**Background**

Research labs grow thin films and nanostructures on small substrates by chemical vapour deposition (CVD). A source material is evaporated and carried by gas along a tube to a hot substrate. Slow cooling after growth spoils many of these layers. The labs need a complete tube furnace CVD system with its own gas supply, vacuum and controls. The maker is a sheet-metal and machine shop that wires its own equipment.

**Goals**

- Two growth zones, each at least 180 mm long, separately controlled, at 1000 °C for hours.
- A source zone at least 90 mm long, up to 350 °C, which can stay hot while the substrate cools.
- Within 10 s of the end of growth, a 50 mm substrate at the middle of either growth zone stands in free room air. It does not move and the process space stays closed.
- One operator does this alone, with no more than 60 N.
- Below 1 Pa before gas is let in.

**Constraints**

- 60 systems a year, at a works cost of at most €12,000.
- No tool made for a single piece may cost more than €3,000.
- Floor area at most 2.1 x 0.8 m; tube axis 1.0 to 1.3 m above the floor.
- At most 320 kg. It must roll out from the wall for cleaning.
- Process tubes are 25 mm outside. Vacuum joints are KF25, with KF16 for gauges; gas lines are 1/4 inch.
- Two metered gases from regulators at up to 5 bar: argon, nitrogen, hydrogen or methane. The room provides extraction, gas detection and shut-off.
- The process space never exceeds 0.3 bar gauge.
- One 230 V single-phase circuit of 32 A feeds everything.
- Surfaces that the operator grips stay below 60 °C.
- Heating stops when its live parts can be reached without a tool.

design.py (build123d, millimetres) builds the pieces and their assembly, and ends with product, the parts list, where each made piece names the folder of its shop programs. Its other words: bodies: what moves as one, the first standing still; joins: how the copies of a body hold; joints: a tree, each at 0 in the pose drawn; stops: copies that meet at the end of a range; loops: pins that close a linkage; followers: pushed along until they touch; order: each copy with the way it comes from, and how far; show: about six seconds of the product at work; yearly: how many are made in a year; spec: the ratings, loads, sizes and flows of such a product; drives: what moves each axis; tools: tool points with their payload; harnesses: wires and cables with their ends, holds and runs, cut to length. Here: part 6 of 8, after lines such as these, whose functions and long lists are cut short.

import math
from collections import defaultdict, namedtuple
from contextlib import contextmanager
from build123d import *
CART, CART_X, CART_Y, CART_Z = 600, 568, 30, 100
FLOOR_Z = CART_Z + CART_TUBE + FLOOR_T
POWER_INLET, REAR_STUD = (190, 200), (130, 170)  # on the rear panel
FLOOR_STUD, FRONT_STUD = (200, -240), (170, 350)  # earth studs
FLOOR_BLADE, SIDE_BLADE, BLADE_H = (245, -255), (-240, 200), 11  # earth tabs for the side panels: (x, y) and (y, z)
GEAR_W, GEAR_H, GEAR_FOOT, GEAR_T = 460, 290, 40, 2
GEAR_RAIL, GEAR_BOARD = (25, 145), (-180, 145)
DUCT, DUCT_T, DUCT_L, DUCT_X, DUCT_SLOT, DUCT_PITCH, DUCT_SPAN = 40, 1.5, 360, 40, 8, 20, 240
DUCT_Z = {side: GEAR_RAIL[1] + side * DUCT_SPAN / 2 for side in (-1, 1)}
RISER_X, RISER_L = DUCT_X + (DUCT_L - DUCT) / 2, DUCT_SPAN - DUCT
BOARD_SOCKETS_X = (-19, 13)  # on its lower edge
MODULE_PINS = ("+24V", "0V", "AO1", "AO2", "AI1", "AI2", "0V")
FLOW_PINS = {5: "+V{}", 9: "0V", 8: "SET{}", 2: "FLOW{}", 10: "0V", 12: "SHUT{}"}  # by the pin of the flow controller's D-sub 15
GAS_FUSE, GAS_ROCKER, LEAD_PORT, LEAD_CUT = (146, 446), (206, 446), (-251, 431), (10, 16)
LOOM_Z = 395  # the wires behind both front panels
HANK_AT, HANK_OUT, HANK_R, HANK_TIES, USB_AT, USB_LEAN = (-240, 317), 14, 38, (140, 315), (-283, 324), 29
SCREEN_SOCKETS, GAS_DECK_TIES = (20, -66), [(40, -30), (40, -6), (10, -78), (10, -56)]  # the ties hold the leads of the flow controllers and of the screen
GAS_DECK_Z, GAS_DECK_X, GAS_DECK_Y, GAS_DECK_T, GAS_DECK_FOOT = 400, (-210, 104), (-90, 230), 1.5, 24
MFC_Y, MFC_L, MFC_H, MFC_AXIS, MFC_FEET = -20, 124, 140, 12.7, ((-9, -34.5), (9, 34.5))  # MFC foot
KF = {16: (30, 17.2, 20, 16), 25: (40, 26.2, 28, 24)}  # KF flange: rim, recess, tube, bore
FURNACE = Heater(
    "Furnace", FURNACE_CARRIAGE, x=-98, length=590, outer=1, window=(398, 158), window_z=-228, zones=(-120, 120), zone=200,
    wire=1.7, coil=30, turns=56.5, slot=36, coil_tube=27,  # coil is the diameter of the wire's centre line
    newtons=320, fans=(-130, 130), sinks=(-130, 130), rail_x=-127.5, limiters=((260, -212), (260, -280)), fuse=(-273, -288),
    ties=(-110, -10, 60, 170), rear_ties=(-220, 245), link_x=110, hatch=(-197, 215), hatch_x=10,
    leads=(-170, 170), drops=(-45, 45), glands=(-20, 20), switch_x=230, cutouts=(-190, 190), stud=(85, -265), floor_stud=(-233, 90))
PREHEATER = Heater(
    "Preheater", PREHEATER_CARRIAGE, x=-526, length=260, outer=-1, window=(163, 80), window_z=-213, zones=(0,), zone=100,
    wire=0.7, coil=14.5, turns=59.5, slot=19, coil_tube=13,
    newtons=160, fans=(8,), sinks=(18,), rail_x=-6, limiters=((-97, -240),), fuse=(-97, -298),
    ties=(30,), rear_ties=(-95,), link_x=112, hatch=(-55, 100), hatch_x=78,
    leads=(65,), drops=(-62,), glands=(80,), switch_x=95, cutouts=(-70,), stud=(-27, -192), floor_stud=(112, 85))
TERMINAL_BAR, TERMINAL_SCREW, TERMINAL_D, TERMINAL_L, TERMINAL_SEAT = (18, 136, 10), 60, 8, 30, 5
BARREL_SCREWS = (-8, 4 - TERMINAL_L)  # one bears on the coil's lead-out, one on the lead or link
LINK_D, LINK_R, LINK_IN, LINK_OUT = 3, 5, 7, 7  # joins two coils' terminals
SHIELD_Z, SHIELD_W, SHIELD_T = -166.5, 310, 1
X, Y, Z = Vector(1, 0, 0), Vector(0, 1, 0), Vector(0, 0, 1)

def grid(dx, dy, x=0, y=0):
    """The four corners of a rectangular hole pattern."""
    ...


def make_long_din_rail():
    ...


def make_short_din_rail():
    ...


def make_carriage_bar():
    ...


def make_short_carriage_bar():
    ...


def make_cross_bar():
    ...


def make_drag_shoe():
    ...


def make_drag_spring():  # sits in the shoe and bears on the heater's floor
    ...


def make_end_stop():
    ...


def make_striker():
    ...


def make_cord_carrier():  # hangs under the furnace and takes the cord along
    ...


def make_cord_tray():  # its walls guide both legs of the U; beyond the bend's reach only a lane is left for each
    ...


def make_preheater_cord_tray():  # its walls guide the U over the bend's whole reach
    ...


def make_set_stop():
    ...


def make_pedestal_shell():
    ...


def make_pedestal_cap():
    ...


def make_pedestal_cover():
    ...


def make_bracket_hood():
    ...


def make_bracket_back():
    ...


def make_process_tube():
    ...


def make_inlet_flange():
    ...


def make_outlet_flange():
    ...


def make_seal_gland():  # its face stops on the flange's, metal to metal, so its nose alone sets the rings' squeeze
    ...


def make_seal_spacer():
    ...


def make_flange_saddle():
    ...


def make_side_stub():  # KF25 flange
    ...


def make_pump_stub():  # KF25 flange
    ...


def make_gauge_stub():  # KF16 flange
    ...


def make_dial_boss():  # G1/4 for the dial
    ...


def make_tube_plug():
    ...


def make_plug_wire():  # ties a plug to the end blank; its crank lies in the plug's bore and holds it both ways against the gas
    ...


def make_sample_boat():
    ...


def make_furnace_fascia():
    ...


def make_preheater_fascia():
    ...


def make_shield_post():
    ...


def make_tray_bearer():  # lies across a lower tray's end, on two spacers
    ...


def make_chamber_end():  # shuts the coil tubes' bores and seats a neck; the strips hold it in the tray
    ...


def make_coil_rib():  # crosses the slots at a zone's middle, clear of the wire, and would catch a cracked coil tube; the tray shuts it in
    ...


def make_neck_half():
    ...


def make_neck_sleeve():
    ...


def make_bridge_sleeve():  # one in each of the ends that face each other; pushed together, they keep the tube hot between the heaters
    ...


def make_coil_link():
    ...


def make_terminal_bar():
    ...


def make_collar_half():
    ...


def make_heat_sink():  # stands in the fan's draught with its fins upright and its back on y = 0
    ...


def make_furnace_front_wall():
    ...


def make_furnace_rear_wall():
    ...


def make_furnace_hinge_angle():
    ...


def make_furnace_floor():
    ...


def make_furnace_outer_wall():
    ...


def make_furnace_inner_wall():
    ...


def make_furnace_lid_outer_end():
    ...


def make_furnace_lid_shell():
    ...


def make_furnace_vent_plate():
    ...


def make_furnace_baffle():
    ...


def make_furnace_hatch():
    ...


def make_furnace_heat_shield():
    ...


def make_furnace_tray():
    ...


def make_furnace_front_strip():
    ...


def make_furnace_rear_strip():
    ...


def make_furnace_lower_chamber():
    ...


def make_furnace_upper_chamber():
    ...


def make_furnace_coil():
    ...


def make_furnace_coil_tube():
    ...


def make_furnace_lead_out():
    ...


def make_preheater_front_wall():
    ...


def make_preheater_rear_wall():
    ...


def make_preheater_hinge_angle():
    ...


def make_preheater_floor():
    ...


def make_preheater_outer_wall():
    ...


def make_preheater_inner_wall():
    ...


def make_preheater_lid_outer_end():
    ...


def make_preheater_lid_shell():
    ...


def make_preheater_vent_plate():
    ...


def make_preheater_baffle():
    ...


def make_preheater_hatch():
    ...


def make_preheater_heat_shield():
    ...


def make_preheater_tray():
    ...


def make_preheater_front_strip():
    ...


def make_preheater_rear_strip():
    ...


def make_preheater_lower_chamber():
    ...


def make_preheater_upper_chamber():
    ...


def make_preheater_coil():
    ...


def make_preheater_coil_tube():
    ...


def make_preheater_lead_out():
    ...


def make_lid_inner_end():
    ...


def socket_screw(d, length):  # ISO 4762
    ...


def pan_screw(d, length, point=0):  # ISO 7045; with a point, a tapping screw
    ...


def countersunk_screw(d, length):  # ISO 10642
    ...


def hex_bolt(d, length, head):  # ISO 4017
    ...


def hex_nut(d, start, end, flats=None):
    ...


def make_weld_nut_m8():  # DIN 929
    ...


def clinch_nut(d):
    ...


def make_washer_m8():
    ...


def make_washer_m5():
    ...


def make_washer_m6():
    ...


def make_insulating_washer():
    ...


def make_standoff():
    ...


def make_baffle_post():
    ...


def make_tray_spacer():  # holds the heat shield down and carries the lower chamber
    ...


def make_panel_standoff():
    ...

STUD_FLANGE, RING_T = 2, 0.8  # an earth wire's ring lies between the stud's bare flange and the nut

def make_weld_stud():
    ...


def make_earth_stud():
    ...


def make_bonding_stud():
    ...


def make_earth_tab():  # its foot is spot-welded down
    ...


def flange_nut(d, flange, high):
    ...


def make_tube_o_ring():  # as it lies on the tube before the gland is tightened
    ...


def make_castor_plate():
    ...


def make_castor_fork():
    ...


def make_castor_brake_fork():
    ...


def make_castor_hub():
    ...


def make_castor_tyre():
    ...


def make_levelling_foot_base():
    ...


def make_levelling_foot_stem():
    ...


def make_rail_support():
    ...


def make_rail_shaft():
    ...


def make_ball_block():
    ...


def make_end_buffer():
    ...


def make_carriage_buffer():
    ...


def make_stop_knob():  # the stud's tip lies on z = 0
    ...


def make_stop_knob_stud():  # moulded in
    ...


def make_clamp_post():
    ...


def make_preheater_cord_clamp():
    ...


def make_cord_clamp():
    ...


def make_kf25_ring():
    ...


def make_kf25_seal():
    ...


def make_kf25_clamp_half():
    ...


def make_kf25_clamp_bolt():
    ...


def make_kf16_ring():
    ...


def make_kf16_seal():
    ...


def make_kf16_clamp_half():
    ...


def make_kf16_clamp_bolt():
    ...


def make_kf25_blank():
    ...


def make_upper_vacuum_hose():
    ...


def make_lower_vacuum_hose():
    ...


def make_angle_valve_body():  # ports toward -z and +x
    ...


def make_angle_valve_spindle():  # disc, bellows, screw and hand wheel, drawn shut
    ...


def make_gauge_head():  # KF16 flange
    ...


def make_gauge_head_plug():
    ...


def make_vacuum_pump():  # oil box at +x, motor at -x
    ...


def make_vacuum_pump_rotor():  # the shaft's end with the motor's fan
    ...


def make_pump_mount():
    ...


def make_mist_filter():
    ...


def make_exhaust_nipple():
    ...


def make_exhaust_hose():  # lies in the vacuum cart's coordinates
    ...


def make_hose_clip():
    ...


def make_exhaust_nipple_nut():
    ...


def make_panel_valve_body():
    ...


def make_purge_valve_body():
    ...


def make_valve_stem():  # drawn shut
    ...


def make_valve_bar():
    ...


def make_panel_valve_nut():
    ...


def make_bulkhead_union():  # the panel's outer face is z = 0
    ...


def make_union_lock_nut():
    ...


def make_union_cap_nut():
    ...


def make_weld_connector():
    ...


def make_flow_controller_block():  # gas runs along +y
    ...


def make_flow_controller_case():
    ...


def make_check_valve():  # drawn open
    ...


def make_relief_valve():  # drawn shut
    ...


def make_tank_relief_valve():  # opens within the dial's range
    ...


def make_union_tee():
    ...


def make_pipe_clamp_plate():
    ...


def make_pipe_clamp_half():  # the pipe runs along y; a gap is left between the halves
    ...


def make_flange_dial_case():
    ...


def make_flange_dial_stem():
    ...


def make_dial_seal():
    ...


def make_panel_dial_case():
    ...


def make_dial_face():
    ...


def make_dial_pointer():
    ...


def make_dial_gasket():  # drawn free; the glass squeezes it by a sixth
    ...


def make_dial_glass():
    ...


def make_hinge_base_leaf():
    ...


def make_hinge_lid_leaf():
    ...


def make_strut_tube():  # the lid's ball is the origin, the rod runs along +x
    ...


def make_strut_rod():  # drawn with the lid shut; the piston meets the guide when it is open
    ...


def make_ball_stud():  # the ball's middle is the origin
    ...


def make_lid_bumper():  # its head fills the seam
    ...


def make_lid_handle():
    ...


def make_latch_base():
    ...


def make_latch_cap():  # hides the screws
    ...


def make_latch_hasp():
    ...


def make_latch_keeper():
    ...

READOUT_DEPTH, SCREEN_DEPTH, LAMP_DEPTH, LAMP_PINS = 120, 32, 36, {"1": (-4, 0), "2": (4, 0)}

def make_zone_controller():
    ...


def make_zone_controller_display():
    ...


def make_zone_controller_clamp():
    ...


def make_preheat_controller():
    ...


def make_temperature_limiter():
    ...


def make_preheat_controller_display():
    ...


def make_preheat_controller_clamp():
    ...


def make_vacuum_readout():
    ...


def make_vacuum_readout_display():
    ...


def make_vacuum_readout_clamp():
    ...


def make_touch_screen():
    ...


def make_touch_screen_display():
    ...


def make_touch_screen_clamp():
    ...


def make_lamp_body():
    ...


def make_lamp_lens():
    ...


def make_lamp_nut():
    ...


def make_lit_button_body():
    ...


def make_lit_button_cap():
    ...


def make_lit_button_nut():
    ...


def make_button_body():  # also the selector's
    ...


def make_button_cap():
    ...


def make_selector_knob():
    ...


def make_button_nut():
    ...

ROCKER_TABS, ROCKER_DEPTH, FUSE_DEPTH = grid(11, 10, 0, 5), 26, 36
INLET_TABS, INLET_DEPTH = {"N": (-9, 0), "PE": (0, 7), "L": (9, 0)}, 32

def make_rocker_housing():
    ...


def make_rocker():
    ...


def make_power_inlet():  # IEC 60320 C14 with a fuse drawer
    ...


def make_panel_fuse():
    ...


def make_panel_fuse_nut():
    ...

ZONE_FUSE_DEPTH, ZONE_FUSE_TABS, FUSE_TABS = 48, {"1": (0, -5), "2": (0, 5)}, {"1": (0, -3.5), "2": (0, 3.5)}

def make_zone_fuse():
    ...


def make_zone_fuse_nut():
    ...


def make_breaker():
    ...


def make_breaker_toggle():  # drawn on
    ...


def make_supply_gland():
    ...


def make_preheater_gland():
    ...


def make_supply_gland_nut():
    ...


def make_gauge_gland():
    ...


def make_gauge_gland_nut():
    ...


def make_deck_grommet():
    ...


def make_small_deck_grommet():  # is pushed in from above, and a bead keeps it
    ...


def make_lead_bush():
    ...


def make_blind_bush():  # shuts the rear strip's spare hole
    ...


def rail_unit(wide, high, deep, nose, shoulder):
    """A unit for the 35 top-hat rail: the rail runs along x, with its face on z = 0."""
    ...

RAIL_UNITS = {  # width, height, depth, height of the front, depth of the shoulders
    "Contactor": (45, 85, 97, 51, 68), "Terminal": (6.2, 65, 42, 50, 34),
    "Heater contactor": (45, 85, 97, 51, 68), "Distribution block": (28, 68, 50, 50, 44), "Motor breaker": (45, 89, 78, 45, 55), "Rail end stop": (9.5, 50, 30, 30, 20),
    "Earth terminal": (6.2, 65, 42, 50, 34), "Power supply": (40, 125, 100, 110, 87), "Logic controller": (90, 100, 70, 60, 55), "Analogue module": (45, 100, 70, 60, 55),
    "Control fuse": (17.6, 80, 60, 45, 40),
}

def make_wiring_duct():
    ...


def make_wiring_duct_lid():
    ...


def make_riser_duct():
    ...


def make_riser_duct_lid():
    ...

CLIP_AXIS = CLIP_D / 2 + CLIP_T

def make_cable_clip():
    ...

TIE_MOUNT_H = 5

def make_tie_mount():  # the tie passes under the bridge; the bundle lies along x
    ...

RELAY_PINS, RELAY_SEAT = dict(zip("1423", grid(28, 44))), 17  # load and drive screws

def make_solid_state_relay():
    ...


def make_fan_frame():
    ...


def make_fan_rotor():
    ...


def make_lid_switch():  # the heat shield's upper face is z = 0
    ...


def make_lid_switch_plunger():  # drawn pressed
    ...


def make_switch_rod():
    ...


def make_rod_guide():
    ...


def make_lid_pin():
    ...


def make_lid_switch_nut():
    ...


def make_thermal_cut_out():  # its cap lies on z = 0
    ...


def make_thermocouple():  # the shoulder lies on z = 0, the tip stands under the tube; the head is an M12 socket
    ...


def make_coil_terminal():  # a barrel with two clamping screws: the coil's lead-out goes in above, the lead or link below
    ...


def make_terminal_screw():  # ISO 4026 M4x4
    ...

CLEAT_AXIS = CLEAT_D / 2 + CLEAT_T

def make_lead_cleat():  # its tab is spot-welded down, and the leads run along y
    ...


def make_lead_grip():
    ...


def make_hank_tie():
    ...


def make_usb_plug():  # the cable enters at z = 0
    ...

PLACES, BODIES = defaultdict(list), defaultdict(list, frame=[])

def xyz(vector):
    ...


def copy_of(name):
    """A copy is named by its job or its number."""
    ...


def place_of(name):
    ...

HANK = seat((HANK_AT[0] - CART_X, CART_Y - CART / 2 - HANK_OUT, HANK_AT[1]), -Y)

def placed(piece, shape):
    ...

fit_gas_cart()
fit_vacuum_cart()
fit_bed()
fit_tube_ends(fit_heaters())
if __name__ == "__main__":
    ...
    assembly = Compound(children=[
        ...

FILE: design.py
        *placed("Cord carrier", make_cord_carrier()),  # Cord carrier
        *placed("Cord tray", make_cord_tray()),  # Cord tray
        *placed("Preheater cord tray", make_preheater_cord_tray()),  # Preheater cord tray
        *placed("Pedestal shell", make_pedestal_shell()),  # Pedestal shell
        *placed("Pedestal cap", make_pedestal_cap()),  # Pedestal cap
        *placed("Pedestal cover", make_pedestal_cover()),  # Pedestal cover
        *placed("Bracket hood", make_bracket_hood()),  # Bracket hood
        *placed("Bracket back", make_bracket_back()),  # Bracket back
        *placed("Cross bar", make_cross_bar()),  # Cross bar
        *placed("Carriage bar", make_carriage_bar()),  # Carriage bar
        *placed("Short carriage bar", make_short_carriage_bar()),  # Short carriage bar
        *placed("End stop", make_end_stop()),  # End stop
        *placed("Drag spring", make_drag_spring()),  # Drag spring
        *placed("Drag shoe", make_drag_shoe()),  # Drag shoe
        *placed("Striker", make_striker()),  # Striker
        *placed("Set stop", make_set_stop()),  # Set stop
        *placed("Shield post", make_shield_post()),  # Shield post
        *placed("Collar half", make_collar_half()),  # Collar half
        *placed("Heat sink", make_heat_sink()),  # Heat sink
        *placed("Process tube", make_process_tube()),  # Process tube
        *placed("Sample boat", make_sample_boat()),  # Sample boat
        *placed("Inlet flange", make_inlet_flange()),  # Inlet flange
        *placed("Outlet flange", make_outlet_flange()),  # Outlet flange
        *placed("Seal gland", make_seal_gland()),  # Seal gland
        *placed("Seal spacer", make_seal_spacer()),  # Seal spacer
        *placed("Flange saddle", make_flange_saddle()),  # Flange saddle
        *placed("Side stub", make_side_stub()),  # Side stub

        *placed("Pump stub", make_pump_stub()),  # Pump stub
        *placed("Gauge stub", make_gauge_stub()),  # Gauge stub
        *placed("Dial boss", make_dial_boss()),  # Dial boss
        *placed("Furnace floor", make_furnace_floor()),  # Furnace floor
        *placed("Tray bearer", make_tray_bearer()),  # Tray bearer
        *placed("Furnace hinge angle", make_furnace_hinge_angle()),  # Furnace hinge angle
        *placed("Preheater hinge angle", make_preheater_hinge_angle()),  # Preheater hinge angle
        *placed("Furnace front wall", make_furnace_front_wall()),  # Furnace front wall
        *placed("Furnace rear wall", make_furnace_rear_wall()),  # Furnace rear wall
        *placed("Furnace outer wall", make_furnace_outer_wall()),  # Furnace outer wall
        *placed("Furnace inner wall", make_furnace_inner_wall()),  # Furnace inner wall
        *placed("Furnace hatch", make_furnace_hatch()),  # Furnace hatch
        *placed("Furnace lid shell", make_furnace_lid_shell()),  # Furnace lid shell
        *placed("Furnace lid outer end", make_furnace_lid_outer_end()),  # Furnace lid outer end
        *placed("Furnace vent plate", make_furnace_vent_plate()),  # Furnace vent plate
        *placed("Furnace baffle", make_furnace_baffle()),  # Furnace baffle
        *placed("Furnace fascia", make_furnace_fascia()),  # Furnace fascia
        *placed("Furnace heat shield", make_furnace_heat_shield()),  # Furnace heat shield
        *placed("Furnace tray", make_furnace_tray()),  # Furnace tray
        *placed("Furnace front strip", make_furnace_front_strip()),  # Furnace front strip
        *placed("Furnace rear strip", make_furnace_rear_strip()),  # Furnace rear strip
        *placed("Furnace lower chamber", make_furnace_lower_chamber()),  # Furnace lower chamber
        *placed("Furnace upper chamber", make_furnace_upper_chamber()),  # Furnace upper chamber
        *placed("Furnace coil", make_furnace_coil()),  # Furnace coil
        *placed("Furnace coil tube", make_furnace_coil_tube()),  # Furnace coil tube
        *placed("Furnace lead-out", make_furnace_lead_out()),  # Furnace lead-out
        *placed("Preheater floor", make_preheater_floor()),  # Preheater floor
        *placed("Preheater front wall", make_preheater_front_wall()),  # Preheater front wall
        *placed("Preheater rear wall", make_preheater_rear_wall()),  # Preheater rear wall
        *placed("Preheater outer wall", make_preheater_outer_wall()),  # Preheater outer wall
        *placed("Preheater inner wall", make_preheater_inner_wall()),  # Preheater inner wall
        *placed("Preheater hatch", make_preheater_hatch()),  # Preheater hatch
        *placed("Preheater lid shell", make_preheater_lid_shell()),  # Preheater lid shell
        *placed("Preheater lid outer end", make_preheater_lid_outer_end()),  # Preheater lid outer end
        *placed("Preheater vent plate", make_preheater_vent_plate()),  # Preheater vent plate
        *placed("Preheater baffle", make_preheater_baffle()),  # Preheater baffle
        *placed("Preheater fascia", make_preheater_fascia()),  # Preheater fascia
        *placed("Preheater heat shield", make_preheater_heat_shield()),  # Preheater heat shield
        *placed("Preheater tray", make_preheater_tray()),  # Preheater tray
        *placed("Preheater front strip", make_preheater_front_strip()),  # Preheater front strip
        *placed("Preheater rear strip", make_preheater_rear_strip()),  # Preheater rear strip
        *placed("Preheater lower chamber", make_preheater_lower_chamber()),  # Preheater lower chamber
        *placed("Preheater upper chamber", make_preheater_upper_chamber()),  # Preheater upper chamber
        *placed("Preheater coil", make_preheater_coil()),  # Preheater coil
        *placed("Preheater coil tube", make_preheater_coil_tube()),  # Preheater coil tube
        *placed("Preheater lead-out", make_preheater_lead_out()),  # Preheater lead-out
        *placed("Lid inner end", make_lid_inner_end()),  # Lid inner end
        *placed("Coil rib", make_coil_rib()),  # Coil rib
        *placed("Chamber end", make_chamber_end()),  # Chamber end
        *placed("Neck half", make_neck_half()),  # Neck half
        *placed("Neck sleeve", make_neck_sleeve()),  # Neck sleeve
        *placed("Bridge sleeve", make_bridge_sleeve()),  # Bridge sleeve
        *placed("Tube plug", make_tube_plug()),  # Tube plug
        *placed("Plug wire", make_plug_wire()),  # Plug wire
        *placed("Terminal bar", make_terminal_bar()),  # Terminal bar
        *placed("Coil link", make_coil_link()),  # Coil link
        *placed("Switch rod", make_switch_rod()),  # Switch rod
        *placed("Rod guide", make_rod_guide()),  # Rod guide
        *placed("Socket screw M4x12", socket_screw(4, 12)),  # Socket screw M4x12
        *placed("Socket screw M5x10", socket_screw(5, 10)),  # Socket screw M5x10
        *placed("Socket screw M5x20", socket_screw(5, 20)),  # Socket screw M5x20
        *placed("Socket screw M6x12", socket_screw(6, 12)),  # Socket screw M6x12
        *placed("Socket screw M6x16", socket_screw(6, 16)),  # Socket screw M6x16
        *placed("Socket screw M6x20", socket_screw(6, 20)),  # Socket screw M6x20
        *placed("Pan screw M3x6", pan_screw(3, 6)),  # Pan screw M3x6
        *placed("Countersunk screw M5x16", countersunk_screw(5, 16)),  # Countersunk screw M5x16
        *placed("Pan screw M4x6", pan_screw(4, 6)),  # Pan screw M4x6
        *placed("Pan screw M4x8", pan_screw(4, 8)),  # Pan screw M4x8
        *placed("Serrated screw M4x8", pan_screw(4, 8)),  # Serrated screw M4x8
        *placed("Pan screw M4x10", pan_screw(4, 10)),  # Pan screw M4x10
        *placed("Pan screw M5x10", pan_screw(5, 10)),  # Pan screw M5x10
        *placed("Tapping screw 2.9x9.5", pan_screw(2.9, 9.5, 2.3)),  # Tapping screw 2.9x9.5
        *placed("Pan screw M5x12", pan_screw(5, 12)),  # Pan screw M5x12
        *placed("Tapping screw 3.5x9.5", pan_screw(3.5, 9.5, 2.8)),  # Tapping screw 3.5x9.5
        *placed("Serrated tapping screw", pan_screw(3.5, 9.5, 2.8)),  # Serrated tapping screw
        *placed("Tapping screw 3.5x16", pan_screw(3.5, 16, 2.8)),  # Tapping screw 3.5x16
        *placed("Castor bolt", hex_bolt(6, 8, 4)),  # Castor bolt
        *placed("Bolt M8x20", hex_bolt(8, 20, 5.3)),  # Bolt M8x20
        *placed("Weld nut M8", make_weld_nut_m8()),  # Weld nut M8
        *placed("Foot lock nut", hex_nut(12, 0, 6)),  # Foot lock nut
        *placed("Washer M6", make_washer_m6()),  # Washer M6
        *placed("Washer M5", make_washer_m5()),  # Washer M5
        *placed("Washer M8", make_washer_m8()),  # Washer M8
        *placed("Clinch nut M3", clinch_nut(3)),  # Clinch nut M3
        *placed("Clinch nut M4", clinch_nut(4)),  # Clinch nut M4
        *placed("Clinch nut M5", clinch_nut(5)),  # Clinch nut M5
        *placed("Clinch nut M6", clinch_nut(6)),  # Clinch nut M6
        *placed("Standoff", make_standoff()),  # Standoff
        *placed("Baffle post", make_baffle_post()),  # Baffle post
        *placed("Panel standoff", make_panel_standoff()),  # Panel standoff
        *placed("Weld stud", make_weld_stud()),  # Weld stud
        *placed("Lid pin", make_lid_pin()),  # Lid pin
        *placed("Tray spacer", make_tray_spacer()),  # Tray spacer
        *placed("Insulating washer", make_insulating_washer()),  # Insulating washer
        *placed("Earth stud", make_earth_stud()),  # Earth stud
        *placed("Bonding stud", make_bonding_stud()),  # Bonding stud
        *placed("Flange nut", flange_nut(4, 10, 4.6)),  # Flange nut
        *placed("Flange nut M8", flange_nut(8, 17.9, 8)),  # Flange nut M8
        *placed("Earth tab", make_earth_tab()),  # Earth tab
        *placed("Tube O-ring", make_tube_o_ring()),  # Tube O-ring
        *placed("Castor plate", make_castor_plate()),  # Castor plate
        *placed("Castor fork", make_castor_fork()),  # Castor fork
        *placed("Castor brake fork", make_castor_brake_fork()),  # Castor brake fork
        *placed("Castor hub", make_castor_hub()),  # Castor hub
        *placed("Castor tyre", make_castor_tyre()),  # Castor tyre
        *placed("Levelling foot base", make_levelling_foot_base()),  # Levelling foot base
        *placed("Levelling foot stem", make_levelling_foot_stem()),  # Levelling foot stem
        *placed("Rail support", make_rail_support()),  # Rail support
        *placed("Rail shaft", make_rail_shaft()),  # Rail shaft
        *placed("Ball block", make_ball_block()),  # Ball block
        *placed("End buffer", make_end_buffer()),  # End buffer
        *placed("Carriage buffer", make_carriage_buffer()),  # Carriage buffer
        *placed("Stop knob", make_stop_knob()),  # Stop knob
        *placed("Stop knob stud", make_stop_knob_stud()),  # Stop knob stud
        *placed("Cord clamp", make_cord_clamp()),  # Cord clamp
        *placed("KF25 ring", make_kf25_ring()),  # KF25 ring
        *placed("KF25 seal", make_kf25_seal()),  # KF25 seal
        *placed("KF25 clamp half", make_kf25_clamp_half()),  # KF25 clamp half
        *placed("KF25 clamp bolt", make_kf25_clamp_bolt()),  # KF25 clamp bolt
        *placed("KF16 ring", make_kf16_ring()),  # KF16 ring
        *placed("KF16 seal", make_kf16_seal()),  # KF16 seal
        *placed("KF16 clamp half", make_kf16_clamp_half()),  # KF16 clamp half
        *placed("KF16 clamp bolt", make_kf16_clamp_bolt()),  # KF16 clamp bolt
        *placed("KF25 blank", make_kf25_blank()),  # KF25 blank
        *placed("Upper vacuum hose", make_upper_vacuum_hose()),  # Upper vacuum hose
        *placed("Lower vacuum hose", make_lower_vacuum_hose()),  # Lower vacuum hose
        *placed("Angle valve body", make_angle_valve_body()),  # Angle valve body
        *placed("Angle valve spindle", make_angle_valve_spindle()),  # Angle valve spindle
        *placed("Gauge head", make_gauge_head()),  # Gauge head
        *placed("Gauge head plug", make_gauge_head_plug()),  # Gauge head plug
        *placed("Vacuum pump", make_vacuum_pump()),  # Vacuum pump
        *placed("Vacuum pump rotor", make_vacuum_pump_rotor()),  # Vacuum pump rotor
        *placed("Pump mount", make_pump_mount()),  # Pump mount
        *placed("Mist filter", make_mist_filter()),  # Mist filter
        *placed("Exhaust nipple", make_exhaust_nipple()),  # Exhaust nipple
        *placed("Exhaust nipple nut", make_exhaust_nipple_nut()),  # Exhaust nipple nut
        *placed("Exhaust hose", make_exhaust_hose()),  # Exhaust hose
        *placed("Hose clip", make_hose_clip()),  # Hose clip
        *placed("Panel valve body", make_panel_valve_body()),  # Panel valve body
        *placed("Panel valve stem", make_valve_stem()),  # Panel valve stem
        *placed("Panel valve bar", make_valve_bar()),  # Panel valve bar
        *placed("Purge valve body", make_purge_valve_body()),  # Purge valve body
        *placed("Purge valve stem", make_valve_stem()),  # Purge valve stem
        *placed("Purge valve bar", make_valve_bar()),  # Purge valve bar
        *placed("Panel valve nut", make_panel_valve_nut()),  # Panel valve nut
        *placed("Bulkhead union", make_bulkhead_union()),  # Bulkhead union
        *placed("Union lock nut", make_union_lock_nut()),  # Union lock nut
        *placed("Union cap nut", make_union_cap_nut()),  # Union cap nut
        *placed("Weld connector", make_weld_connector()),  # Weld connector
        *placed("Check valve", make_check_valve()),  # Check valve
        *placed("Union tee", make_union_tee()),  # Union tee
        *placed("Relief valve", make_relief_valve()),  # Relief valve
        *placed("Tank relief valve", make_tank_relief_valve()),  # Tank relief valve
        *placed("Pipe clamp plate", make_pipe_clamp_plate()),  # Pipe clamp plate
        *placed("Pipe clamp half", make_pipe_clamp_half()),  # Pipe clamp half
        *placed("Flow controller block", make_flow_controller_block()),  # Flow controller block
        *placed("Flow controller case", make_flow_controller_case()),  # Flow controller case
        *placed("Panel dial case", make_panel_dial_case()),  # Panel dial case
        *placed("Panel dial face", make_dial_face()),  # Panel dial face
        *placed("Panel dial pointer", make_dial_pointer()),  # Panel dial pointer
        *placed("Panel dial glass", make_dial_glass()),  # Panel dial glass
        *placed("Panel dial gasket", make_dial_gasket()),  # Panel dial gasket
        *placed("Flange dial case", make_flange_dial_case()),  # Flange dial case
        *placed("Flange dial face", make_dial_face()),  # Flange dial face
        *placed("Flange dial pointer", make_dial_pointer()),  # Flange dial pointer
        *placed("Flange dial glass", make_dial_glass()),  # Flange dial glass
        *placed("Flange dial gasket", make_dial_gasket()),  # Flange dial gasket
        *placed("Flange dial stem", make_flange_dial_stem()),  # Flange dial stem
        *placed("Dial seal", make_dial_seal()),  # Dial seal
        *placed("Hinge base leaf", make_hinge_base_leaf()),  # Hinge base leaf
        *placed("Hinge lid leaf", make_hinge_lid_leaf()),  # Hinge lid leaf
        *placed("Furnace strut tube", make_strut_tube()),  # Furnace strut tube
        *placed("Furnace strut rod", make_strut_rod()),  # Furnace strut rod
        *placed("Furnace strut stud", make_ball_stud()),  # Furnace strut stud
        *placed("Preheater strut tube", make_strut_tube()),  # Preheater strut tube
        *placed("Preheater strut rod", make_strut_rod()),  # Preheater strut rod
        *placed("Preheater strut stud", make_ball_stud()),  # Preheater strut stud
        *placed("Lid handle", make_lid_handle()),  # Lid handle
        *placed("Lid bumper", make_lid_bumper()),  # Lid bumper
        *placed("Latch base", make_latch_base()),  # Latch base
        *placed("Latch cap", make_latch_cap()),  # Latch cap
        *placed("Latch hasp", make_latch_hasp()),  # Latch hasp
        *placed("Latch keeper", make_latch_keeper()),  # Latch keeper
        *placed("Zone controller", make_zone_controller()),  # Zone controller
        *placed("Zone controller display", make_zone_controller_display()),  # Zone controller display
        *placed("Zone controller clamp", make_zone_controller_clamp()),  # Zone controller clamp
        *placed("Preheat controller", make_preheat_controller()),  # Preheat controller
        *placed("Preheat controller display", make_preheat_controller_display()),  # Preheat controller display
        *placed("Preheat controller clamp", make_preheat_controller_clamp()),  # Preheat controller clamp
        *placed("Vacuum readout", make_vacuum_readout()),  # Vacuum readout
        *placed("Vacuum readout display", make_vacuum_readout_display()),  # Vacuum readout display
        *placed("Vacuum readout clamp", make_vacuum_readout_clamp()),  # Vacuum readout clamp
        *placed("Touch screen", make_touch_screen()),  # Touch screen
        *placed("Touch screen display", make_touch_screen_display()),  # Touch screen display
        *placed("Touch screen clamp", make_touch_screen_clamp()),  # Touch screen clamp
        *placed("Lamp body", make_lamp_body()),  # Lamp body
        *placed("Lamp lens", make_lamp_lens()),  # Lamp lens
        *placed("Lamp nut", make_lamp_nut()),  # Lamp nut
        *placed("Lit button body", make_lit_button_body()),  # Lit button body
        *placed("Lit button cap", make_lit_button_cap()),  # Lit button cap
        *placed("Lit button nut", make_lit_button_nut()),  # Lit button nut
        *placed("Selector body", make_button_body()),  # Selector body
        *placed("Selector knob", make_selector_knob()),  # Selector knob
        *placed("Selector nut", make_button_nut()),  # Selector nut
        *placed("Stop button body", make_button_body()),  # Stop button body
        *placed("Stop button cap", make_button_cap()),  # Stop button cap
        *placed("Stop button nut", make_button_nut()),  # Stop button nut
        *placed("Start button body", make_button_body()),  # Start button body
        *placed("Start button cap", make_button_cap()),  # Start button cap
        *placed("Start button nut", make_button_nut()),  # Start button nut
        *placed("Rocker housing", make_rocker_housing()),  # Rocker housing
        *placed("Rocker", make_rocker()),  # Rocker
        *placed("Power inlet", make_power_inlet()),  # Power inlet
        *placed("Preheater fuse", make_panel_fuse()),  # Preheater fuse
        *placed("Preheater fuse nut", make_panel_fuse_nut()),  # Preheater fuse nut
        *placed("Preheater gland", make_preheater_gland()),  # Preheater gland
        *placed("Preheater gland nut", make_supply_gland_nut()),  # Preheater gland nut
        *placed("Preheater cord clamp", make_preheater_cord_clamp()),  # Preheater cord clamp
        *placed("Clamp post", make_clamp_post()),  # Clamp post
        *placed("Panel fuse", make_panel_fuse()),  # Panel fuse
        *placed("Panel fuse nut", make_panel_fuse_nut()),  # Panel fuse nut
        *placed("Supply gland", make_supply_gland()),  # Supply gland
        *placed("Supply gland nut", make_supply_gland_nut()),  # Supply gland nut
        *placed("Gauge gland", make_gauge_gland()),  # Gauge gland
        *placed("Gauge gland nut", make_gauge_gland_nut()),  # Gauge gland nut
        *placed("Deck grommet", make_deck_grommet()),  # Deck grommet
        *placed("Small deck grommet", make_small_deck_grommet()),  # Small deck grommet
        *placed("Lead bush", make_lead_bush()),  # Lead bush
        *placed("Long DIN rail", make_long_din_rail()),  # Long DIN rail
        *placed("Blind bush", make_blind_bush()),  # Blind bush
        *placed("Short DIN rail", make_short_din_rail()),  # Short DIN rail
        *placed("Wiring duct", make_wiring_duct()),  # Wiring duct
        *placed("Wiring duct lid", make_wiring_duct_lid()),  # Wiring duct lid
        *placed("Riser duct", make_riser_duct()),  # Riser duct
        *placed("Riser duct lid", make_riser_duct_lid()),  # Riser duct lid
        *placed("Cable clip", make_cable_clip()),  # Cable clip
        *placed("Tie mount", make_tie_mount()),  # Tie mount
        *placed("Breaker", make_breaker()),  # Breaker
        *placed("Breaker toggle", make_breaker_toggle()),  # Breaker toggle
        *placed("Motor breaker", rail_unit(*RAIL_UNITS["Motor breaker"])),  # Motor breaker
        *placed("Contactor", rail_unit(*RAIL_UNITS["Contactor"])),  # Contactor
        *placed("Heater contactor", rail_unit(*RAIL_UNITS["Heater contactor"])),  # Heater contactor
        *placed("Distribution block", rail_unit(*RAIL_UNITS["Distribution block"])),  # Distribution block
        *placed("Zone fuse", make_zone_fuse()),  # Zone fuse
        *placed("Zone fuse nut", make_zone_fuse_nut()),  # Zone fuse nut
        *placed("Control fuse", rail_unit(*RAIL_UNITS["Control fuse"])),  # Control fuse
        *placed("Temperature limiter", make_temperature_limiter()),  # Temperature limiter
        *placed("Temperature limiter display", make_preheat_controller_display()),  # Temperature limiter display
        *placed("Temperature limiter clamp", make_preheat_controller_clamp()),  # Temperature limiter clamp
        *placed("Terminal", rail_unit(*RAIL_UNITS["Terminal"])),  # Terminal
        *placed("Earth terminal", rail_unit(*RAIL_UNITS["Earth terminal"])),  # Earth terminal
        *placed("Rail end stop", rail_unit(*RAIL_UNITS["Rail end stop"])),  # Rail end stop
        *placed("Power supply", rail_unit(*RAIL_UNITS["Power supply"])),  # Power supply
        *placed("Logic controller", rail_unit(*RAIL_UNITS["Logic controller"])),  # Logic controller
        *placed("Analogue module", rail_unit(*RAIL_UNITS["Analogue module"])),  # Analogue module
        *placed("Solid state relay", make_solid_state_relay()),  # Solid state relay
        *placed("Fan frame", make_fan_frame()),  # Fan frame
        *placed("Fan rotor", make_fan_rotor()),  # Fan rotor
        *placed("Lid switch", make_lid_switch()),  # Lid switch
        *placed("Lid switch plunger", make_lid_switch_plunger()),  # Lid switch plunger
        *placed("Lid switch nut", make_lid_switch_nut()),  # Lid switch nut
        *placed("Thermocouple", make_thermocouple()),  # Thermocouple
        *placed("Thermal cut-out", make_thermal_cut_out()),  # Thermal cut-out
        *placed("Coil terminal", make_coil_terminal()),  # Coil terminal
        *placed("Terminal screw", make_terminal_screw()),  # Terminal screw
        *placed("Lead cleat", make_lead_cleat()),  # Lead cleat
        *placed("USB plug", make_usb_plug()),  # USB plug
        *placed("Lead grip", make_lead_grip()),  # Lead grip
        *placed("Hank tie", make_hank_tie()),  # Hank tie
    ])


def made(folder, material, finish, **words):
    return {"folder": folder, "material": material, "finish": finish, **words}


def bought(name, material=None, finish=None, grams=None, **words):
    return {"bought": name, **({"material": material, "finish": finish, "grams": grams} if material else {}), **words}


def male(d, pitch, start, end):
    return {"male": True, "d": d, "pitch": pitch, "from": [0, 0, start], "to": [0, 0, end]}


def tapped(d, pitch, start, end, at=((0, 0),)):
    return [{"male": False, "d": d, "pitch": pitch, "from": [x, y, start], "to": [x, y, end]} for x, y in at]


S235, DC01, DX51D, AL6061 = "mild steel S235", "steel DC01", "galvanised steel DX51D", "aluminium 6061-T6"
SS304, SS316, FIBRE = "stainless steel 304", "stainless steel 316L", "ceramic fibre board"
GREY, WHITE, SLATE, CHALK, BLACK = "#42464a paint", "#e2e3e1 paint", "#646c78 paint", "#f2eee6 plastic", "black plastic"
STEEL, ALU, ZINC = "stainless", "aluminium", "zinc steel"

# Bought units of several parts
CASTOR = "swivel castor 75 x 30 PU, plate 77 x 67, 75 kg, the front ones with brake"
FOOT = "levelling foot M12 x 50, domed nylon base 50 x 24, 450 kg"
RAIL = "supported round linear rail 20 x 1500 with four open ball blocks, greased, with wipers"
STAR_KNOB = "star knob 28, brass-tipped stud M6 x 18"
RING_16, RING_25 = (f"KF{size} centring ring, 304, with FKM seal" for size in KF)
CLAMP_16, CLAMP_25 = (f"cast swing clamp for KF{size}, two halves and wing bolt" for size in KF)
ANGLE_VALVE = "vacuum angle valve KF25, bellows-sealed, hand wheel"
GAUGE_HEAD = "Pirani gauge head KF16, 0.1 to 100000 Pa, with plug"
PUMP = "two-stage rotary vane pump 10 m3/h, KF25, with intake screen, gas ballast, anti-suck-back valve and motor 230 V 370 W"
NIPPLE = "bulkhead hose nipple 14, M20 x 1.5"
PANEL_VALVE, PURGE_VALVE = (f"needle valve 1/4 inch, double ferrule, {pattern}" for pattern in ("angle pattern, panel mount", "straight"))
LINE_CLAMP = "pipe clamp DIN 3015 for 1/4 inch tube, two halves and weld plate"
UNION = "bulkhead union 1/4 inch, double ferrule"
MFC = "mass flow controller 1/4 inch double ferrule, to 0.5 slm, 38 wide, 24 V 4 W"
PANEL_DIAL, FLANGE_DIAL = (f"pressure gauge 63, -1 to 1.5 bar, {entry}" for entry in ("front flange, 1/4 inch ferrule behind", "G1/4 below"))
HINGE = "butt hinge 60 x 80 x 2.5, stainless, 2 screws a leaf, 35 kg a pair"
FURNACE_STRUT, PREHEATER_STRUT = (f"gas strut 6/15 x 265, stroke 100, {h.newtons} N, with ball studs M6" for h in (FURNACE, PREHEATER))
LATCH = "sprung toggle latch 72 x 32 with keeper, chrome"
ZONE_CONTROLLER, PREHEAT_CONTROLLER = (f"program temperature controller {size}, 230 V 5 W, 12 V output for SSR, alarm relay" for size in ("48 x 96", "48 x 48"))
READOUT = "Pirani vacuum readout 96 x 96, 230 V 10 W"
LIMITER = "safety temperature limiter 48 x 48 for type K, 230 V 3 W, relay 3 A, push-in terminals, trips on a broken sensor, latches until reset"
TOUCH_SCREEN = "touch panel 7 inch, cut-out 215 x 152, 24 V 6 W"
LAMP = "signal lamp 16 mm, LED, 230 V AC, green, screw terminals"
LIT_BUTTON = "illuminated push button 16 mm, 1 NO, 3 A, LED 230 V AC, green"
BREAKER = "two-pole panel circuit breaker and main switch, 32 A 250 V, box terminals 10 mm2"
ZONE_FUSE = "touch-proof panel fuse holder 22 mm with 10 x 38 link, 16 A gR, 500 V"
SELECTOR = "selector switch for hole 22, off and on, 230 V 10 A"
STOP_BUTTON, START_BUTTON = (f"push button switch for hole 22, spring return, 1 {contact}, 230 V 10 A" for contact in ("NC", "NO"))
ROCKER = "two-pole rocker switch with red lamp, snap-in 22 x 28.5, 230 V 16 A"
PANEL_FUSE, PREHEATER_FUSE = (f"panel fuse holder with 5 x 20 fuse, {amps} A 250 V" for amps in (2, 5))
SUPPLY_GLAND, SMALL_GLAND = (f"cable gland M{size} x 1.5, nylon, with lock nut" for size in (20, 12))
PREHEATER_GLAND = "cable gland M20 x 1.5 with reducing seal for 5 to 9, nylon, with lock nut"
AXIAL_FAN = "mains axial fan 120 x 120 x 38, motor 230 V 20 W, 160 m3/h"
LID_SWITCH = "plunger door switch M12, 1 NO, 10 A 250 V, 125 C"
BARREL_THREAD = [{"male": False, "d": 4, "pitch": 0.7, "from": [TERMINAL_D / 2, 0, z], "to": [LINK_D / 2, 0, z]} for z in BARREL_SCREWS]


def point(copy, x=0, y=0, z=0):
    """A point of a copy, in the machine's coordinates."""
    return xyz((place_of(copy) * Pos(x, y, z)).position)


def heading(copy, *way):
    return xyz(Vector(point(copy, *way)) - Vector(point(copy)))


def every(*pieces):
    return [f"{piece}-{k + 1}" for piece in pieces for k in range(len(PLACES[piece]))]


def mate(copy, name, at=(0, 0, 0), way=(0, 0, 1)):
    return [copy, name, point(copy, *at), heading(copy, *way)]


# Wiring. Wires are 0.75 mm2 at mains voltage and 0.5 mm2 at 24 V, unless a size is given. Supplies and loads
# 230 V 22.3 A, supply cord: breaker in the furnace's rear wall, then a fuse each for
#   two furnace zones of 2.5 kW (contactor, solid state relay, zone leads; drive pair to the zone's controller, double thermocouple to controller and limiter),
#   the furnace's controls (selector, interlock board, start, stop, lid switch, two cut-outs, controllers, limiters, two fans; furnace base harness)
# 230 V 3.7 A, preheater's cord: fuse, rocker, start button, controller, limiter, lid switch, cut-out, fan, contactor, solid state relay
#   and 0.8 kW of coils (preheater base harness)
# 230 V 3.4 A, vacuum cart's inlet: motor breaker, contactor and pump cord to the pump; a fuse for both rockers, the lamp and the readout,
#   which feeds the gauge head through the gauge lead
# 230 V 0.3 A, gas cart's inlet: fuse, rocker and power supply
# 24 V 1 A, power supply: fuse, logic controller, analogue module, touch screen, and through the interface board both flow controllers

HARNESSES = []
LIVE, NEUTRAL, EARTH, CONTROL = (f"0.75 mm2 {colour}" for colour in ("brown", "blue", "green-yellow", "red"))
PLUS, MINUS, SIGNAL = (f"0.5 mm2 600 V {colour}" for colour in ("red", "black", "white"))  # they share ducts with mains wires
TERMINAL_PINS = {"1": (0, 10), "2": (0, 24)}  # wire entries of rail units: along the rail, and out from it
LINE_PINS, LOAD_PINS = ({"L": (-9.5, y), "N": (9.5, y)} for y in (-20, 20))  # on the back of the breaker
LIMITER_PINS, SENSOR_PINS = dict(zip(("L", "N", "11", "14"), grid(14, 8, 0, -12))), {"+": (-3, 14), "-": (3, 14)}  # on the back of a limiter
BLOCK_PINS = {**dict(zip("1234", grid(14, 12, 0, 16))), "in": (0, 36)}
CONTROLLER_PINS = dict(zip(("L", "N", "AL1", "AL2"), grid(28, 8, 0, -12)))  # screws on the back of a temperature controller
DRIVE_PINS, PROBE_PINS = ({"+": (x, 16), "-": (x, 8)} for x in (-14, 14))
ROCKER_PINS = dict(zip(("L in", "L out", "N in", "N out"), ROCKER_TABS))


class Loom:
    """A harness: its ends and holds, the runs between them, and the wires and cables that lie in the runs."""

    def __init__(self, name, after):
        self.ends, self.holds, self.runs, self.wires, self.cables = {}, {}, [], [], []
        HARNESSES.append({"name": name, "after": copy_of(after), **vars(self)})

    def plug(self, name, copy, by, at, out, row=X, **words):
        """An end on a copy, placed in the copy's own frame."""
        self.ends[name] = {"on": copy_of(copy), "by": by, "at": point(copy, *at), "out": heading(copy, *out), "row": heading(copy, *row), **words}

    def singles(self, name, copy, by, pins, out, **words):
        middle = sum(map(Vector, pins.values()), Vector()) / len(pins)
        self.plug(name, copy, by, middle, out, pins={pin: point(copy, *at) for pin, at in pins.items()}, **words)

    def back(self, name, copy, by, pins, depth, **words):
        """Tabs or screws on the back of a panel unit."""
        self.singles(name, copy, by, {pin: (x, y, -depth) for pin, (x, y) in pins.items()}, -Z, **words)

    def entries(self, name, copy, side, pins, **words):
        """Wire entries above (side 1) or below a unit on a top-hat rail."""
        high = RAIL_UNITS[copy_of(copy).rsplit("-", 1)[0]][1]
        self.singles(name, copy, "ferrule", {pin: (x, side * high / 2, z) for pin, (x, z) in pins.items()}, Y * side, **words)

    def relay(self, name, copy, *pins, **words):
        """Screws of a solid state relay: 1 and 2 carry the load, 3 and 4 the drive."""
        self.singles(name, copy, "fork M4", {pin: (*RELAY_PINS[pin], RELAY_SEAT) for pin in pins}, (Y * RELAY_PINS[pins[0]][1]).normalized(), row=Z, **words)

    def stud(self, name, copy, out, **words):
        self.ends[name] = {"on": copy_of(copy), "by": "ring M4", "at": point(copy, z=STUD_FLANGE), "out": xyz(out), "row": heading(copy, *Z), **words}

    def grip(self, copy, z, along, **words):
        """A piece that closes round the run."""
        self.holds[copy] = {"by": copy_of(copy), "at": point(copy, z=z), "along": heading(copy, *along), **words}
        return copy

    def clip(self, copy):
        return self.grip(copy, CLIP_AXIS, Y)

    def cleat(self, copy, **words):
        return self.grip(copy, CLEAT_AXIS, Y, **words)

    def gland(self, copy, z):
        return self.grip(copy, z, Z)

    def tie(self, copy, d, **words):
        """A tie round a bundle of that diameter and the bridge of a tie mount."""
        self.holds[copy] = {"tie": copy_of(copy), "at": point(copy, z=TIE_MOUNT_H + d / 2), "along": heading(copy, *X), **words}
        return copy

    def shield_tie(self, h, at, along, name="shield"):
        """A tie round a bridge between two slots of a heat shield."""
        shield = f"{h.name} heat shield-1"
        self.holds[name] = {"tie": shield, "at": point(shield, *at, -SHIELD_T - 2.5), "along": xyz(along), "after": f"@{h.name.lower()} shield"}
        return name

    def fork(self, name, at, along):
        self.holds[name] = {"at": xyz(at), "along": xyz(along)}
        return name

    def dress(self, start, *way, **words):
        """A run that is bent by hand along its points, which give its length."""
        via = [start]
        for item in way:
            via += [0] * isinstance(via[-1], str) + [item if isinstance(item, str) else xyz(item)]
        self.runs.append({"via": via, "dressed": True, **words})

    def descend(self, fork, end, ahead=32):
        """A branch that keeps the fork's height until it stands before its end."""
        turn = Vector(self.ends[end]["at"]) + Vector(self.ends[end]["out"]) * ahead
        self.dress(fork, (turn.X, turn.Y, self.holds[fork]["at"][2]), turn, end)

    def run(self, *via, **words):
        """A run that lies as its cut lengths let it."""
        self.runs.append({"via": [item if isinstance(item, (str, int)) else xyz(item) for item in via], **words})

    def lay(self, size, amps, *wires):
        """Wires of one size, each as (net, from, to)."""
        self.wires += [[*wire, size, amps] for wire in wires]

    def cable(self, kind, d, start, end, **words):
        self.cables.append({"kind": kind, "d": d, "from": start, "to": end, **words})


def station(x):
    """Branches leave a trunk at the pitch of a duct's slots."""
    return DUCT_PITCH * (x // DUCT_PITCH + 0.5)

class RailLoom(Loom):
    """A harness with a trunk at each side of a top-hat rail. Places are those of the sheet that carries the rail."""

    def __init__(self, name, after, owner, sheet, levels, out):
        super().__init__(name, after)
        self.owner, self.sheet, self.levels, self.out = owner, Plane(sheet), levels, out
        self.drops, self.stops = ({side: kind() for side in self.SIDES} for kind in (lambda: defaultdict(list), dict))

    def spot(self, x, y, out=None):
        return self.sheet.from_local_coords((x, y, out or self.out))

    def local(self, end):
        return self.sheet.to_local_coords(Vector(self.ends[end]["at"]))

    def branch(self, side, *way):
        self.drops[side][station(self.local(way[-1]).X)].append(way)

    def unit(self, job, side, pins):
        name = f"{job} {self.SIDES[side]}"
        self.entries(name, f"{self.owner} {job}", side, pins)
        return name

    def trunk(self, side, first=(), last=(), onward=None, **words):
        """Lays one trunk from left to right, with its branches; first and last lead into it and out of it, the last with words of its own if onward gives them."""
        way, stations = list(first), sorted([*self.drops[side], *self.stops[side]])
        for x in stations:
            middle, drops = self.spot(x, self.levels[side]), self.drops[side][x]
            if x in self.stops[side]:
                way.append(self.stops[side][x])
            elif len(drops) == 1 and not way:
                way = [*drops[0][::-1], middle]
            elif len(drops) == 1 and not last and x == stations[-1]:
                return self.dress(*way, middle, *drops[0])
            else:
                fork = self.fork(f"{self.SIDES[side]} {x:g}", middle, X)
                for drop in drops:
                    self.dress(fork, *drop)
                if way:
                    self.dress(*way, fork, **words if len(way) == 1 or way == list(first) else {})
                way = [fork]
        if len(way) + len(last) > 1:
            self.dress(*way, *last, **onward or words)


class DuctLoom(RailLoom):
    """A harness on a cart's switchgear plate: each wire leaves its unit for the nearest slot of a duct."""

    SIDES = {1: "upper", -1: "lower"}

    def __init__(self, name, cart, after):
        super().__init__(name, after, cart, place_of(f"{cart} plate"), DUCT_Z, DUCT / 2)

    def unit(self, job, side, pins=TERMINAL_PINS):
        name, wall = super().unit(job, side, pins), DUCT_Z[side] - side * DUCT / 2
        x, _, out = self.local(name)
        self.branch(side, self.spot(station(x), wall - side * 7), self.spot(x, wall - side * 24, out), name)

    def trunk(self, side, first=(), last=(), onward=None):
        super().trunk(side, first, last, onward, **{"in": copy_of(f"{self.owner} {self.SIDES[side]} duct")})


def mains_loom(cart):
    """What both carts share: the inlet, the terminals and the earth star."""
    loom = DuctLoom(f"{cart.title()} cart mains", cart, f"@{cart} rear")
    origin = Vector(-CART_X if cart == "gas" else CART_X, CART_Y)
    loom.back("inlet", f"{cart} inlet", "spade 6.3", INLET_TABS, INLET_DEPTH)
    for sheet, out in (("rear", X), ("frame", Y), ("front", Z)):
        loom.stud(f"{sheet} stud", f"{cart} {sheet} stud", out)
    for job in ("N", "L", "PE 1", "PE 2"):
        for side in loom.SIDES:
            loom.unit(job, side)
    loom.fork("lower corner", loom.spot(RISER_X, DUCT_Z[-1]), X)
    loom.lay(EARTH, 0, ("PE", "inlet.PE", "PE 1 lower.1"), ("PE", "PE 1 lower.2", "rear stud.1"), ("PE", "PE 1 upper.1", "PE 2 upper.2"),
             ("PE", "PE 2 lower.1", "frame stud.1"), ("PE", "PE 2 upper.1", "front stud.1"))
    return loom, lambda x, z, back: origin + (x, back - CART / 2, z)


def wire_side_panels(cart):
    """A strap earths each side panel; it is long enough to be pulled off with the panel in hand."""
    for k, side in ((1, "left"), (2, "right")):
        loom = Loom(f"{cart.title()} cart {side} earth strap", f"@{cart} side {k}")
        for end in ("floor", "side"):
            loom.plug(end, f"{cart} {end} tab {k}", "spade 6.3", (0, 0, BLADE_H), Z)
        loom.run("floor", 145, "side")
        loom.lay("1.5 mm2 flex green-yellow", 0, ("PE", "floor.1", "side.1"))


def wire_gas_cart():
    """Inlet, panel fuse and rocker feed the 24 V supply, and this the logic controller, the screen and, over the board, both flow controllers."""
    loom, front = mains_loom("gas")
    loom.unit("supply", -1, {"L": (-10, 85), "N": (0, 85), "PE": (10, 85)})
    loom.back("fuse", "Panel fuse-1", "spade 4.8", FUSE_TABS, FUSE_DEPTH)
    loom.back("rocker", "gas mains switch", "spade 6.3", ROCKER_PINS, ROCKER_DEPTH)
    mouth, turn = DUCT_X - DUCT_L / 2, Vector(loom.ends["inlet"]["at"]) - Y * 29
    rear, tie = loom.fork("rear", turn + X * 35, X), loom.tie("gas front tie 1", 7.5)
    loom.dress("inlet", turn, rear)
    loom.dress("rear stud", front(POWER_INLET[0] + 25, REAR_STUD[1], CART - 6), turn + (20, 6, 0), rear)
    loom.dress(rear, turn + X * 60, *[loom.spot(turn.Y - CART_Y, DUCT_Z[-1], out) for out in (80, DUCT / 2)], "lower corner")
    loom.trunk(-1, ["frame stud", *[loom.spot(x, DUCT_Z[-1] - 10, 30) for x in (mouth - 10, DUCT_X + 40)]], ["lower corner"])
    held = Vector(loom.holds[tie]["at"])
    from_the_front = [tie, held + X * 25, held + (25, 60, 0), *[loom.spot(x, DUCT_Z[1] + 9, 29) for x in (mouth - 15, DUCT_X + 70)]]
    loom.trunk(1, from_the_front, [loom.spot(RISER_X, DUCT_Z[1]), "lower corner"], {"in": copy_of("gas riser")})
    fork = loom.fork("front", front(GAS_ROCKER[0] - 15, LOOM_Z, 40), Y - X)
    loom.dress("gas front tie 1", fork)
    loom.dress(fork, front(FRONT_STUD[0], LOOM_Z - 5, 30), "front stud")
    loom.dress(fork, front(GAS_ROCKER[0] - 10, LOOM_Z + 10, 70), front(*GAS_ROCKER, 70), "rocker")
    loom.dress(fork, front(GAS_FUSE[0] + 30, GAS_FUSE[1] - 10, 55), front(GAS_FUSE[0] + 20, GAS_FUSE[1], 75), front(*GAS_FUSE, 75), "fuse")
    loom.lay(LIVE, 0.3, ("L", "inlet.L", "L lower.1"), ("L", "L upper.1", "fuse.1"), ("L fused", "fuse.2", "rocker.L in"), ("L on", "rocker.L out", "supply lower.L"))
    loom.lay(NEUTRAL, 0.3, ("N", "inlet.N", "N lower.1"), ("N", "N upper.1", "rocker.N in"), ("N on", "rocker.N out", "supply lower.N"))
    loom.lay(EARTH, 0, ("PE", "PE 2 lower.2", "supply lower.PE"))

    loom = DuctLoom("Gas cart 24 V", "gas", "flow clip 2")
    loom.unit("supply", 1, {"+": (-10, 85), "-": (0, 85)})
    loom.unit("fuse", 1, {"1": (0, 20)})
    loom.unit("PLC", 1, {"+": (30, 24), "-": (35, 24)})
    for job in ("24V", "0V"):
        loom.unit(job, 1)
    loom.trunk(1)
    loom.lay(PLUS, 1, ("+24V unfused", "supply upper.+", "fuse upper.1"), ("+24V", "24V upper.1", "PLC upper.+"))
    loom.lay(MINUS, 1, ("0V", "supply upper.-", "0V upper.2"), ("0V", "0V upper.1", "PLC upper.-"))

    loom = DuctLoom("Gas cart signals", "gas", "flow clip 2")
    loom.unit("fuse", -1, {"2": (0, 20)})
    loom.unit("PLC", -1, {"Q0": (-25, 24), "Q1": (-20, 24)})
    loom.unit("module", -1, {str(k + 1): (5 * k - 15, 24) for k in range(len(MODULE_PINS))})
    for job in ("24V", "0V"):
        loom.unit(job, -1)
    fork = loom.fork("board", loom.spot(DUCT_X - DUCT_L / 2 + 5, DUCT_Z[-1]), X)
    for ref, x in zip(("J1", "J2"), BOARD_SOCKETS_X):
        loom.ends[ref] = {"board": "Interface board-1", "ref": ref}
        loom.dress(ref, loom.spot(GEAR_BOARD[0] + x, DUCT_Z[-1]), fork)
    loom.trunk(-1, first=[fork])
    loom.lay(PLUS, 1, ("+24V", "fuse lower.2", "24V lower.2"), ("+24V", "24V lower.1", "J1.1"))
    loom.lay(MINUS, 0.5, ("0V", "0V lower.1", "J1.2"))
    loom.lay(SIGNAL, 0.01, ("CLOSE1", "PLC lower.Q0", "J1.3"), ("CLOSE2", "PLC lower.Q1", "J1.4"))
    for pin, net in enumerate(MODULE_PINS, 1):
        loom.lay({"+24V": PLUS, "0V": MINUS}.get(net, SIGNAL), 0.06, (net, f"J2.{pin}", f"module lower.{pin}"))

    for k, length in enumerate((420, 395), 1):
        loom, case = Loom(f"Flow controller lead {k}", "@gas switchgear"), f"Flow controller case-{k}"
        loom.ends["board"] = {"board": "Interface board-1", "ref": f"J{k + 2}"}
        loom.plug("meter", case, "D-sub 15", (0, 0, MFC_H), Z, Y, keyed="numbered sleeve")
        clip, top = loom.clip(f"flow clip {k}"), GAS_DECK_Z + MFC_H + 85
        tie = loom.tie(f"gas deck tie {k}", 6.1)
        over, held, plug = Vector(loom.holds[clip]["at"]) + Z * 50, Vector(loom.holds[tie]["at"]), Vector(*point(case)[:2], top)
        loom.run("board", 67, clip, 295, over, held + (50, -10, 15), tie, length, held + (-40, 0, 20), (plug.X + 70, plug.Y, top), plug, "meter")
        colours = ("brown", "white", "green", "yellow", "grey", "pink")
        loom.cable("6x0.25 screened cable", 6.1, "board", "meter", cores=[[net.format(k), str(way), str(pin), colour, 0.17] for way, ((pin, net), colour) in enumerate(zip(FLOW_PINS.items(), colours), 1)])

    for name, by, x, tie, length, kind, d, words in (
            ("Screen data lead", "RJ45", -35, "gas deck tie 3", 270, "Cat6", 5.5, {"amps": 0.05}),
            ("Screen supply lead", "pluggable 5.08 2", -5, "gas deck tie 4", 330, "2x0.5 cable", 5, {"cores": [["+24V", "1", "1", "brown", 0.25], ["0V", "2", "2", "blue", 0.25]]})):
        loom = Loom(name, "@gas front")
        loom.plug("PLC", "gas PLC", by, (x, RAIL_UNITS["Logic controller"][1] / 2, 46), Y)
        loom.plug("screen", "Touch screen-1", by, (SCREEN_SOCKETS[0] - x, SCREEN_SOCKETS[1], -SCREEN_DEPTH), -Z)
        start, end = (Vector(loom.ends[plug]["at"]) for plug in ("PLC", "screen"))
        over, held = Vector(start.X, start.Y, FLOOR_Z + GEAR_H + 18), Vector(loom.holds[loom.tie(tie, d)]["at"])
        loom.dress("PLC", over, over - X * 75, held + X * 45, tie)
        loom.run(tie, length, (end.X, held.Y - 20, end.Z), "screen")
        loom.cable(kind, d, "PLC", "screen", **words)

    loom = Loom("USB lead", "USB plug-1")
    loom.plug("screen", "Touch screen-1", "USB-B", (-60, -55, -SCREEN_DEPTH), -Z)
    loom.plug("free", "USB plug-1", "mould", (0, 0, 0), -Z)
    loom.run("screen", 125, loom.gland("Lead grip-1", -5.5))
    hank = [(HANK * Rot(0, 0, angle) * Pos(HANK_R + 1, 0) * Rot(0, angle / 3 - 30, 0) * Pos(2.7, 0)).position for angle in range(180, 1201, 20)]
    loom.dress("Lead grip-1", point("Lead grip-1", -6, -20, 22), *hank, "free")
    loom.cable("violet USB cable", 4, "screen", "free", amps=0.5)
